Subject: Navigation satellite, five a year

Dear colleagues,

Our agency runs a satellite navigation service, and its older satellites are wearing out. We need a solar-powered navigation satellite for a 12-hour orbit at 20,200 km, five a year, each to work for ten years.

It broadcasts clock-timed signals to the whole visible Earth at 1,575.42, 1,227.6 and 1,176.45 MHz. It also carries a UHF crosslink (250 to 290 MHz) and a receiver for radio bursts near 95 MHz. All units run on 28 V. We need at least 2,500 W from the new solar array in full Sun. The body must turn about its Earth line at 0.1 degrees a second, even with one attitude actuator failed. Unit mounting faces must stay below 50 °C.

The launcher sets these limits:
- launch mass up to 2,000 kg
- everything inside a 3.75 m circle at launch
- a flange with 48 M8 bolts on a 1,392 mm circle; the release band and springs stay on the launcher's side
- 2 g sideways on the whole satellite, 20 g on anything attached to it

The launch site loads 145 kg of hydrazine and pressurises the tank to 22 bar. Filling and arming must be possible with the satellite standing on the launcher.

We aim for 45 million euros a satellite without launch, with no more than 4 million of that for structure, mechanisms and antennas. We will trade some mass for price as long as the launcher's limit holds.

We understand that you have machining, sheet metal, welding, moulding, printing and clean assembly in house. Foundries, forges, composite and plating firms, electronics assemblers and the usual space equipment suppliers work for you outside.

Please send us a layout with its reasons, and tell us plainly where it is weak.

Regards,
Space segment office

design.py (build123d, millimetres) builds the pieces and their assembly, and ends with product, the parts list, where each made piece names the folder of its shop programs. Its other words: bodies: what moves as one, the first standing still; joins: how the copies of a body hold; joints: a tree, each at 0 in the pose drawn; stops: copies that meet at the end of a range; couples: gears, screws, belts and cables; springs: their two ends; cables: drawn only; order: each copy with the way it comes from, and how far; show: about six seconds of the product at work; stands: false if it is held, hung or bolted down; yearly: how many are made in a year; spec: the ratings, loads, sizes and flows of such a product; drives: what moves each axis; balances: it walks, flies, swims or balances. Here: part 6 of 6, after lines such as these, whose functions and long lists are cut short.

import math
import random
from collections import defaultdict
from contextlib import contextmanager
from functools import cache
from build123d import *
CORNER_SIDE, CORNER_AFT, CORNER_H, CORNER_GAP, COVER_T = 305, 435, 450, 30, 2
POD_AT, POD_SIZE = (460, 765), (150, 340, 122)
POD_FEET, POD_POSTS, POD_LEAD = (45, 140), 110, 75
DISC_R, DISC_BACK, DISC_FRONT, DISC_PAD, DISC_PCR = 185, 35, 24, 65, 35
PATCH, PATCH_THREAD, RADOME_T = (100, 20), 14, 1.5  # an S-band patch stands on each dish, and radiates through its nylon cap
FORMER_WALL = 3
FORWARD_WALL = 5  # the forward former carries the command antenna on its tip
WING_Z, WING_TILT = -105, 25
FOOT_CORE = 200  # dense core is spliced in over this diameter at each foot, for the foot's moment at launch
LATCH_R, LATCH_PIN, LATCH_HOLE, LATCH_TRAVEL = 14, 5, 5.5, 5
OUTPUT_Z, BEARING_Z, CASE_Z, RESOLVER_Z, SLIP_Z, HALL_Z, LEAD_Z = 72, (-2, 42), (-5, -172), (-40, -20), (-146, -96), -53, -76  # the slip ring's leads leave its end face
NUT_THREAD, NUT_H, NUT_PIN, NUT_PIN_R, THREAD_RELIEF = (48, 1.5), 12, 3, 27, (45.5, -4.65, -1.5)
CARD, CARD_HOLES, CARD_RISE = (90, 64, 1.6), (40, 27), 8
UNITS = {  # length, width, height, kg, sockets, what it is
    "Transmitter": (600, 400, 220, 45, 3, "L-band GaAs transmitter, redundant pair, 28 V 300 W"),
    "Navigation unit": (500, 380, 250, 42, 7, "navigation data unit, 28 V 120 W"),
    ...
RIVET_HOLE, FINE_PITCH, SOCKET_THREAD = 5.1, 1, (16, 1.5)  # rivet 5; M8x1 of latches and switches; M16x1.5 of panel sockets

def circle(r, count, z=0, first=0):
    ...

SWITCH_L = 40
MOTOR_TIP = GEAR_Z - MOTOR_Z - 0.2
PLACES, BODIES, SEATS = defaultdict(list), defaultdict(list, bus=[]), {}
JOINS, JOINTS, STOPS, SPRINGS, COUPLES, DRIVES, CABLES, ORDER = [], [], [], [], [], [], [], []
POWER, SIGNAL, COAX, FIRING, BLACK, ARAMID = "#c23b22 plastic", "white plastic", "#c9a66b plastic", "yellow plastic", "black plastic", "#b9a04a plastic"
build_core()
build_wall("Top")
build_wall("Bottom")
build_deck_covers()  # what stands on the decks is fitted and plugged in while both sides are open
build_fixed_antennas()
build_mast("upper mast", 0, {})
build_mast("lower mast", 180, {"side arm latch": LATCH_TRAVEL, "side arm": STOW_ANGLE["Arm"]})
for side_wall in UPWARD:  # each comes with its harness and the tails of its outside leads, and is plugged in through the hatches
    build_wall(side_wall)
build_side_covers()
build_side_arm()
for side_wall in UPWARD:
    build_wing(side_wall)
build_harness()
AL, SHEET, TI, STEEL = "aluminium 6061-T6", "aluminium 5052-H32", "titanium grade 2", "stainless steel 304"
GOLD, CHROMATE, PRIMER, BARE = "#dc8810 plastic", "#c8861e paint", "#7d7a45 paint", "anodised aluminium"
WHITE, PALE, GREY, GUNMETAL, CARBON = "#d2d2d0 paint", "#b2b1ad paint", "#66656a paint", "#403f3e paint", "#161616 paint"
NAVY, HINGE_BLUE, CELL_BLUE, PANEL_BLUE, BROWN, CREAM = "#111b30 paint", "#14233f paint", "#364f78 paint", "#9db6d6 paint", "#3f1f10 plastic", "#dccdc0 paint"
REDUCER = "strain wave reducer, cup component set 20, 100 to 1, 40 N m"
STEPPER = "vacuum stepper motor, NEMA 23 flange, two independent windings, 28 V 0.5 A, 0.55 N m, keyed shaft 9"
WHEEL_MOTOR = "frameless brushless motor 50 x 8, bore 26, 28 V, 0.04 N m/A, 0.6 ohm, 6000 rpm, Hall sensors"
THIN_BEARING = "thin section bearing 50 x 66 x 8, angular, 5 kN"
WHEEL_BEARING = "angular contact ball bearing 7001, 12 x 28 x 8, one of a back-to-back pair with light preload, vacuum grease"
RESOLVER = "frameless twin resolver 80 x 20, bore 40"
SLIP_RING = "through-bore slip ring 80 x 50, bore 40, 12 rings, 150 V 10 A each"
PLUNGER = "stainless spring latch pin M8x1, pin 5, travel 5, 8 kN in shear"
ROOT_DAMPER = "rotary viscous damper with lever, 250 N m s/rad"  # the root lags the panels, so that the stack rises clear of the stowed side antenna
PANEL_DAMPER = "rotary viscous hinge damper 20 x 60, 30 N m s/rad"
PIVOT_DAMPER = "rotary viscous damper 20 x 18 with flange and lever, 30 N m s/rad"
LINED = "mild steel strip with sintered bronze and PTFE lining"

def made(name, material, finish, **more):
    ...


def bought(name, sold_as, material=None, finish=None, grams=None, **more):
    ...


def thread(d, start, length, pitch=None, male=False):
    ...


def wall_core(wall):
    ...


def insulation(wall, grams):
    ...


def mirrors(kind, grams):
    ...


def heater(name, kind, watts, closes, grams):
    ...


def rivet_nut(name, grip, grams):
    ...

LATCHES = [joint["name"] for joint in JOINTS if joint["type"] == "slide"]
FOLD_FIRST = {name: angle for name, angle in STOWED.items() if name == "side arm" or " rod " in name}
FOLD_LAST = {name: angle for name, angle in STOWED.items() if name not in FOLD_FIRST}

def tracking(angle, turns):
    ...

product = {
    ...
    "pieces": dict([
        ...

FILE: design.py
        wall_core("Earth"),
        made("Earth skin", AL, CHROMATE),
        made("Earth blanket", "PET", GOLD),
        wall_core("Top"),
        made("Top skin", AL, CHROMATE),
        made("Top blanket", "PET", GOLD),
        wall_core("Bottom"),
        made("Bottom skin", AL, CHROMATE),
        made("Bottom blanket", "PET", GOLD),
        wall_core("Near"),
        made("Near main skin", AL, CHROMATE),
        made("Near edge skin", AL, CHROMATE),
        made("Near upper blanket", "fabric", GOLD),
        made("Near lower blanket", "fabric", GOLD),
        wall_core("Far"),
        made("Far main skin", AL, CHROMATE),
        made("Far edge skin", AL, CHROMATE),
        made("Far upper blanket", "fabric", GOLD),
        made("Far lower blanket", "fabric", GOLD),
        made("Skin splice", AL, BARE),
        made("Deck doubler", AL, BARE),
        insulation("Aft", 540),
        insulation("Earth", 860),
        insulation("Top", 870),
        insulation("Bottom", 500),
        insulation("Near", 880),
        insulation("Far", 530),
        bought("Heat pipe", "ammonia heat pipe 20 x 23.4 x 2100, grooved aluminium", "aluminium", "aluminium", 1100),
        bought("Cross heat pipe", "ammonia heat pipe 20 x 24.2 x 1750, grooved aluminium", "aluminium", "aluminium", 920),
        made("Heat bar", AL, WHITE),
        made("Heat bridge", "aluminium 6063-T6", BARE),
        made("Hatch cover", AL, CHROMATE),
        made("Long cleat", AL, BARE),
        made("Upright cleat", AL, BARE),
        made("Cross cleat", AL, BARE),
        made("Hoop", AL, BARE),
        made("Barrel", AL, PRIMER),
        made("Web", SHEET, PRIMER),
        made("Side web", SHEET, PRIMER),
        made("Nut strip", AL, BARE),
        made("Launcher ring", SHEET, GUNMETAL),
        made("Tank dome", TI, "titanium"),
        made("Girth ring", TI, "titanium"),
        made("Girth collar", TI, "titanium"),
        made("Clamp ring", TI, "titanium"),
        made("Tank boss", TI, "titanium"),
        made("Feed pipe", TI, "titanium"),
        made("Lower feed pipe", TI, "titanium"),
        made("Branch pipe", TI, "titanium"),
        made("Lower gas pipe", TI, "titanium"),
        made("Upper gas pipe", TI, "titanium"),
        bought("Weld sleeve", "socket weld union for 6 mm tube", TI, "titanium", 3),
        bought("Weld elbow", "socket weld elbow for 6 mm tube", TI, "titanium", 11),
        bought("Pipe bush", "nylon collar bush 6.2 x 12 x 8", "PA6", SIGNAL, 1.1),
        bought("Pipe guide", "nylon stand-off guide for 6 mm tube, bonded foot", "PA6", SIGNAL, 11),
        made("Tank deck", AL, BARE),
        bought("Diaphragm", "tank diaphragm 700 with a sealing bead, EPDM for hydrazine", "rubber EPDM", "black rubber", 2000),
        bought("Gas valve", "pressurant fill valve, flanged, 6 mm weld socket", TI, "titanium", 150),
        bought("Fill valve", "hydrazine fill and drain valve, flanged, 6 mm weld socket", TI, "titanium", 150),
        bought("Latch valve", "twin latch valve with filter and pressure sensor, 28 V, 6 mm weld sockets", TI, "titanium", 3500),
        bought("Tank washer", "insulating washer 6.4 x 18 x 3", "phenolic laminate", BROWN, 0.9),
        heater("Tank heater", "foil heater set for a 726 sphere", 40, 12, 90),
        heater("Branch heater", "line heater tape under aluminised wrap, for 550 of 6 mm tube", 2, 12, 20),
        heater("Outer branch heater", "line heater tape under aluminised wrap, for 270 of 6 mm tube", 1.5, 12, 11),
        heater("Feed heater", "line heater tape under aluminised wrap, for 860 of 6 mm tube", 3, 12, 30),
        heater("Riser heater", "line heater tape under aluminised wrap, for 140 of 6 mm tube", 1, 12, 7),
        heater("Lower feed heater", "line heater tape under aluminised wrap, for 620 of 6 mm tube", 2, 12, 22),
        heater("Valve heater", "foil heater 165 x 45", 30, 12, 14),
        heater("Fill valve heater", "foil heater 30 x 30, with an aluminised wrap for its valve", 8, 12, 4),
        heater("Battery heater", "foil heater 340 x 70", 120, 0, 22),
        heater("Payload heater", "foil heater 400 x 110", 200, -10, 38),
        bought("Thruster module", "hydrazine thruster module, one 22 N and three 4 N, with valves and heaters, 28 V", TI, "titanium", 3600, threads=[thread(5, (0, y, POD_SIZE[2] - COVER_T), -18) for y in (-POD_POSTS, POD_POSTS)]),
        made("Pod cover", SHEET, WHITE),
        made("Aft radiator", SHEET, WHITE),
        made("Service radiator", SHEET, WHITE),
        made("Service cover", SHEET, WHITE),
        made("Corner cover", SHEET, WHITE),
        made("Hub shield", SHEET, WHITE),
        made("Arm cover", SHEET, WHITE),
        made("Square window", AL, NAVY),
        made("Notched window", AL, NAVY),
        made("Wide window", AL, NAVY),
        made("Payload window", AL, NAVY),
        made("Crosslink window", AL, WHITE),
        made("Hub collar", AL, CARBON),
        made("Aft plate", AL, PALE),
        made("Aft cap", SHEET, CARBON),
        made("Sensor dome", AL, PALE),
        made("Top radiator", SHEET, CARBON),
        made("Bottom radiator", SHEET, CARBON),
        mirrors("Square", 74),
        mirrors("Wide", 132),
        mirrors("Crosslink", 880),
        mirrors("Top", 397),
        mirrors("Bottom", 148),
        bought("Sun sensor", "coarse Sun sensor 30 x 30", "aluminium", GREY, 60),
        bought("Fine sun sensor", "fine Sun sensor 40 x 90", "aluminium", PALE, 300),
        bought("Earth sensor", "infrared Earth sensor with baffle, 28 V 5 W", "aluminium", GREY, 3500),
        bought("Dosimeter", "charged-particle dosimeter with collimator, 28 V 5 W", "aluminium", GREY, 3500),
        made("Disc stand", SHEET, GUNMETAL),
        made("Disc dish", SHEET, GUNMETAL),
        made("Disc cap", "PA12", GREY),
        bought("Patch antenna", "S-band stacked patch antenna 100 x 20, circular polarisation, 1.75 to 1.85 and 2.2 to 2.3 GHz, matched to 50 ohm", "aluminium", "aluminium", 250,
               threads=[thread(5, p, PATCH_THREAD) for p in circle(DISC_PCR, 2)]),
        made("Helix base", AL, BARE),
        made("Helix former", "PC", "#77767a plastic"),
        made("Helix wire", "copper", "copper"),
        made("Truss plate", AL, GREY),
        made("Backing ring", AL, BARE),
        made("Truss tube", AL, GREY),
        made("Side former", "PA6", BROWN),
        made("Side bulkhead", "PA6", BROWN),
        made("Nesting stud", "phosphor bronze", "bronze"),
        made("Nose former", "PA6", BROWN),
        made("Side band", AL, CREAM),
        made("Forward former", "PA6", BROWN),
        made("Forward band", AL, CREAM),
        made("UHF former", "PA6", BROWN),
        made("UHF band", AL, CREAM),
        made("Side tape", "copper", CREAM, flexible=True),
        made("Small tape", "copper", CREAM, flexible=True),
        made("Antenna tip", "PA6", "#dcd8d2 plastic"),
        made("Antenna point", "PA6", BLACK),
        made("Command helix", "copper", "copper"),
        made("Ground disc", AL, BARE),
        made("Antenna cone", SHEET, PALE),
        made("Cone doubler", AL, BARE),
        made("Arm foot", AL, PALE),
        made("Arm tube", AL, PALE),
        made("Cradle", AL, CHROMATE),
        made("Cradle stay", AL, CHROMATE),
        made("Mast", AL, CARBON),
        made("Elbow", "PA12", CARBON),
        made("Root boom", AL, CARBON),
        made("Root dipole hub", "PA6", BLACK),
        made("Middle boom", AL, CARBON),
        made("Middle dipole hub", "PA6", BLACK),
        made("Tip boom", AL, CARBON),
        made("Tip dipole hub", "PA6", BLACK),
        made("Root saddle", "PA12", CARBON),
        made("Tip saddle", "PA12", CARBON),
        made("Root rod rest", "PA12", CARBON),
        made("Middle rod rest", "PA12", CARBON),
        made("Tip rod rest", "PA12", CARBON),
        bought("Lace cutter", "burn-wire release with twin elements and a sprung, captive 1.5 mm lace, 150 N, 28 V 5 W", "aluminium", CARBON, 14),
        made("Dipole centre", "phosphor bronze", "#8c8c8c paint"),
        bought("Dipole spring", "tape-spring hinge, slotted tube 10.1 x 0.035, 66 long, tinned ends", "stainless spring steel 301", "stainless steel", 0.45),
        made("Dipole 1620", "phosphor bronze", "#8c8c8c paint"),
        made("Dipole 1530", "phosphor bronze", "#8c8c8c paint"),
        made("Dipole 1430", "phosphor bronze", "#8c8c8c paint"),
        made("Dipole 1330", "phosphor bronze", "#8c8c8c paint"),
        made("Dipole 1240", "phosphor bronze", "#8c8c8c paint"),
        made("Dipole 1140", "phosphor bronze", "#8c8c8c paint"),
        made("Fork leaf", AL, HINGE_BLUE),
        made("Tongue leaf", AL, HINGE_BLUE),
        made("Floating tongue leaf", AL, HINGE_BLUE),
        made("Panel spring", "spring steel", "blackened steel"),
        made("Root spring", "spring steel", "blackened steel"),
        made("Root fork", AL, CARBON),
        made("Root tongue", AL, CARBON),
        made("Tube fitting", AL, PALE),
        made("Spring sleeve", "phosphor bronze", "bronze"),
        made("Mast bracket", AL, PALE),
        made("Arm bracket", AL, PALE),
        bought("Damper case", ROOT_DAMPER, "stainless steel", "stainless steel", 180),
        bought("Damper lever", ROOT_DAMPER, "stainless steel", "stainless steel", 45),
        bought("Panel damper case", PANEL_DAMPER, "stainless steel", HINGE_BLUE, 60),
        bought("Panel damper rotor", PANEL_DAMPER, "stainless steel", HINGE_BLUE, 80),
        bought("Pivot damper case", PIVOT_DAMPER, "stainless steel", "stainless steel", 45),
        bought("Pivot damper lever", PIVOT_DAMPER, "stainless steel", "stainless steel", 22),
        bought("Switch nut", "ISO4035 M8x1"),
        bought("Latch body", PLUNGER, "stainless steel", "stainless steel", 6, threads=[thread(8, (0, 0, -1), -14, 1, True)]),
        bought("Latch pin", PLUNGER, "stainless steel pin with a pa6 knob", "black", 6),
        bought("Hall switch", "Hall proximity switch M8x1", "stainless steel", "blackened steel", 12, threads=[thread(8, (0, 0, 0), SWITCH_L - 6, 1, True)]),
        made("Hinge pin", STEEL, "ground steel"),
        bought("Hinge bush", "wrapped composite bush 10 x 12 x 10", LINED, "tin-plated steel", 2.6),
        bought("Root bush", "wrapped composite bush 20 x 23 x 15", LINED, "tin-plated steel", 11),
        made("Root pin", STEEL, "ground steel"),
        bought("Rod post", "ISO2338 10x95"),
        made("Inner panel skin", AL, PANEL_BLUE),
        bought("Inner cells", "GaAs solar cells with cover glass on insulating film, inner set of 8 strings of 26 four-cell tiles, 95 V 5 A", "glass", CELL_BLUE, 2200),
        made("Outer panel skin", AL, PANEL_BLUE),
        bought("Outer cells", "GaAs solar cells with cover glass on insulating film, outer set of 8 strings of 26 four-cell tiles, 95 V 5 A", "glass", CELL_BLUE, 2200),
        bought("Inner panel core", f"aluminium honeycomb core 25 mm, 26 kg/m3 and 130 in a disc of {FOOT_CORE} at each foot, cut to size and potted at its holes, inner", "aluminium", PANEL_BLUE, 2230),
        bought("Middle panel core", "aluminium honeycomb core 25 mm, 26 kg/m3, cut to size and potted at its holes, middle", "aluminium", PANEL_BLUE, 1900),
        bought("Outer panel core", "aluminium honeycomb core 25 mm, 26 kg/m3, cut to size and potted at its holes, outer", "aluminium", PANEL_BLUE, 1900),
        made("Hold-down cup", STEEL, CARBON),
        made("Middle cup", "phosphor bronze", "bronze"),
        made("Hold-down foot", AL, "black anodised aluminium"),
        made("Foot flange", AL, BARE),
        bought("Tensioner", "screw tensioner with a 3 mm aramid hold-down tie, 1.5 kN", "titanium", "titanium", 12),
        bought("Wing tensioner", "screw tensioner with a 4 mm aramid hold-down tie, 4 kN", "titanium", "titanium", 14),
        bought("Sprung tensioner", "screw tensioner on disc springs with 4 mm of follow-up, with a 4 mm aramid hold-down tie, 4 kN", "titanium", GOLD, 150),
        made("Inner rail", AL, CARBON),
        made("Middle rail", AL, CARBON),
        made("Outer rail", AL, CARBON),
        made("Long brace", AL, CARBON),
        made("Short brace", AL, CARBON),
        made("Yoke arm", "aluminium 6063-T6", CARBON),
        made("Yoke strut", "aluminium 6063-T6", CARBON),
        made("Yoke spine", "aluminium 6063-T6", CARBON),

        made("Yoke crossbar", "aluminium 6063-T6", CARBON),
        made("Yoke face", AL, CARBON),
        made("Yoke plate", AL, PALE),
        bought("Diode box", "solar junction box with blocking diodes, 150 V 20 A", "aluminium", CARBON, 60),
        bought("Release unit", "hold-down release with twin thermal knives for a 3 or 4 mm tie, 5 kN, 28 V", "titanium", GOLD, 350),
        made("Drive housing", AL, BARE),
        made("Drive case", AL, BARE),
        made("Motor mount", AL, BARE),
        made("Wheel base", AL, BARE),
        made("Drive shaft", TI, "titanium", threads=[thread(NUT_THREAD[0], (0, 0, RESOLVER_Z[1]), THREAD_RELIEF[1] - RESOLVER_Z[1], NUT_THREAD[1], True)]),
        made("Lock nut", STEEL, "stainless steel", threads=[thread(NUT_THREAD[0], (0, 0, 0), NUT_H, NUT_THREAD[1])]),
        made("Inner bearing spacer", STEEL, "stainless steel"),
        made("Outer bearing spacer", STEEL, "stainless steel"),
        bought("Drive bearing outer", THIN_BEARING, "bearing steel", "ground steel", 37),
        bought("Drive bearing inner", THIN_BEARING, "bearing steel", "ground steel", 25),
        bought("Resolver stator", RESOLVER, "steel", "copper", 280),
        bought("Resolver rotor", RESOLVER, "steel", "steel", 150),
        bought("Brush block", SLIP_RING, "aluminium", BLACK, 300),
        bought("Slip rings", SLIP_RING, "brass", "brass", 250),
        bought("Circular spline", REDUCER, "cast iron", "grey steel", 130),
        bought("Flexspline", REDUCER, "alloy steel", "bright steel", 56),
        bought("Wave generator", REDUCER, "bearing steel", "bright steel", 84),
        bought("Stepper", STEPPER, "steel", "blackened steel", 660),
        bought("Stepper shaft", STEPPER, "steel", "bright steel", 55, threads=[thread(4, (0, 0, MOTOR_TIP), -13)]),
        bought("Magnet", "MAGNET 5x3"),
        made("Wheel bracket", SHEET, BARE),
        made("Cheek nut strip", AL, BARE),
        made("Wheel shaft", STEEL, "stainless steel"),
        made("Rotor hub", STEEL, "stainless steel"),
        made("Inner wheel spacer", STEEL, "stainless steel"),
        made("Outer wheel spacer", STEEL, "stainless steel"),
        made("Bearing retainer", AL, BARE),
        bought("Filter vent", "sintered filter vent M8x1, 10 micron", "stainless steel", "stainless steel", 8, threads=[thread(8, (0, 0, 0), -8, FINE_PITCH, True)]),
        made("Flywheel", STEEL, "stainless steel"),
        made("Wheel cover", SHEET, CARBON),
        bought("Cover seal", "ORING 342x3"),
        bought("Hub seal", "ORING 52x2"),
        bought("Heat pad", "thermal gap pad 54 x 48 x 8.5, 5 W/mK", "silicone", "grey rubber", 62),
        bought("Arming plug", "arming plug in a flanged socket", "aluminium", "nickel", 70),
        bought("Wheel stator", WHEEL_MOTOR, "laminated silicon steel", "copper", 85),
        bought("Wheel rotor", WHEEL_MOTOR, "steel ring with neodymium magnets", "nickel", 33),
        bought("Wheel bearing outer", WHEEL_BEARING, "bearing steel", "ground steel", 15),
        bought("Wheel bearing inner", WHEEL_BEARING, "bearing steel", "ground steel", 6),
        bought("Wheel washer", "mudguard washer M4 x 16 x 1.5", "stainless steel", "stainless steel", 2.2),
        bought("Large washer", "large washer M5, ISO 7093", "stainless steel", "stainless steel", 1.5),
        made("Driver card", "FR4", "green"),
        made("Fuse card", "FR4", "green"),
        made("Drive box", AL, CARBON),
        made("Drive box lid", AL, CARBON),
        bought("Connector", "circular connector M12 A, 12 pins of 1.5 A, sealed panel socket M16x1.5 with keyed plug", "brass", "nickel", 35, threads=[thread(16, (0, 0, 0), -10, 1.5, True)]),
        bought("Umbilical socket", "umbilical separation connector with two breakwire loops, panel socket M16x1.5", "brass", "nickel", 35, threads=[thread(16, (0, 0, 0), -10, 1.5, True)]),
        bought("Harness connector", "modular rectangular connector with power, signal and coaxial contacts, keyed plug and socket on a foot", "aluminium", "nickel", 300),
        bought("Standoff", "brass standoff M3, 8 high, with a stud", "brass", "brass", 1.8, threads=[thread(3, (0, 0, -0.75), -5.25, male=True), thread(3, (0, 0, CARD_RISE), -6)]),
        bought("Spacer 8", "aluminium round spacer 5.3 x 15 x 8", "aluminium", "aluminium", 3.3),
        bought("Spacer 15", "aluminium round spacer 5.3 x 15 x 15", "aluminium", "aluminium", 6),
        bought("Spacer 30", "aluminium round spacer 5.3 x 15 x 30", "aluminium", "aluminium", 13),
        bought("Spacer 60", "aluminium round spacer 5.3 x 15 x 60", "aluminium", "aluminium", 25),
        bought("Feed network", "L-band stripline power divider, 12 ways: four inner in phase, eight outer at a tenth of the power in antiphase, trimmed for their leads", "aluminium", CARBON, 4000),
        bought("Torque rod", "magnetic torque rod 250 A m2 with saddles, 28 V 6 W", "steel", CARBON, 6500),
        made("Boom cap", "PA6", BLACK),
        made("Rod cap", "PA6", BLACK),
        bought("Cable sleeve", "cable bush, nylon tube 12 x 1", "PA6", SIGNAL, 0.9),
        bought("Feed insulator", "insulating bush 3.2 x 5.4 x 30, nylon", "PA6", SIGNAL, 0.5),
        bought("Rivet", "RIVET 5x5"),
        bought("Long rivet", "RIVET 5x11.1"),
        rivet_nut("Rivet nut", FORMER_WALL, 1.9),
        rivet_nut("Long rivet nut", FORWARD_WALL, 2.2),
        *[bought(name, unit[5], "aluminium", "stainless steel" if name == "Battery" else CARBON, round(1000 * unit[3])) for name, unit in UNITS.items()],
        *[bought(name, name.replace("Screw", "ISO4762")) for name in PLACES if name.startswith("Screw")],
    ]),
    "bodies": dict(BODIES),
    "joins": JOINS,  # every screw that isn't in a locking insert takes thread locker; only some are listed
    # The body's yaw is free flight, and has no joint. On the ground, wings open only on a weight-relief rig.
    "joints": JOINTS,
    "stops": STOPS,
    "springs": SPRINGS,
    "couples": COUPLES,
    "drives": DRIVES,
    # Rails: each wing's cells give 95 V, 15 A through a lead in each panel, diode boxes, yoke harness and two slip rings a pole to the regulator; two 30 V 80 Ah batteries
    # carry the eclipse; regulator to distributor 28 V, 100 A on two cables (71 A drawn); a fused red lead from there to every unit; 5 V is made on each driver card.
    # Each drive box has two channels, each with its own supply lead, fuse card, driver card and sockets. A channel feeds one wheel and one winding of that wall's stepper (2 x 0.5 A),
    # and reads one resolver and one zero switch on 7 pins of its own socket.
    # Wheel motors (1.9 A, 2.5 A peak) and their Hall sensors: the driver card in each wheel, fed and commanded through its channel, on paralleled pins. There are no brakes.
    # Drive boxes, Sun and Earth sensors, gyros, mast and arm switches, torque rods, latch valve and thrusters: a white lead to each computer; wing hinge switches reach both over the other slip rings.
    # Heaters: 14 fused, unswitched 28 V outlets of the distributor, 7.2 A at most. Tank, lines and valves take 142 W and stay above 10 C; batteries 240 W;
    # 1000 W stands in for the payload when it is off, so that with 500 W of units the bus stays near -10 C on 1880 W.
    # Lace cutters (6 x 5 W a boom): a black firing line along each mast, fired once that mast's switch reports it latched.
    # Thermal knives, and the computers' valve drivers: yellow lines from the distributor, dead until the arming plug is in, both umbilicals' breakwires have parted and a command is given.
    # On the launcher the umbilicals charge the batteries through the regulator.
    # There is no stop button: a computer cuts the drives by opening the fuse cards' inhibit loop. Each cable carries its own return.
    # Radio: clocks, synthesiser, navigation unit, transmitters, combiner, feed network, twelve helices; crosslink, detector and transponders to their antennas.
    "cables": CABLES,
    "order": ORDER,
    "show": [
        {"move": {**tracking(WING_TILT, 1), **dict.fromkeys(LATCHES, LATCH_TRAVEL)}, "seconds": 0.5},
        {"move": FOLD_FIRST, "seconds": 0.8},
        {"move": FOLD_LAST, "seconds": 1.5},
        {"move": dict.fromkeys(FOLD_LAST, 0), "seconds": 2},
        {"move": dict.fromkeys(FOLD_FIRST, 0), "seconds": 0.8},
        {"move": dict.fromkeys(LATCHES, 0), "seconds": 0.3},
        {"move": tracking(360, 10), "seconds": 3},
    ],
    "stands": False,
    "balances": True,
    "spec": {"grams": 1630000, "volts": 28, "loads": [{"in": "Tank dome-1", "bar": 22}]},  # launch mass; its 145 kg of hydrazine and the harness aren't among the pieces
}
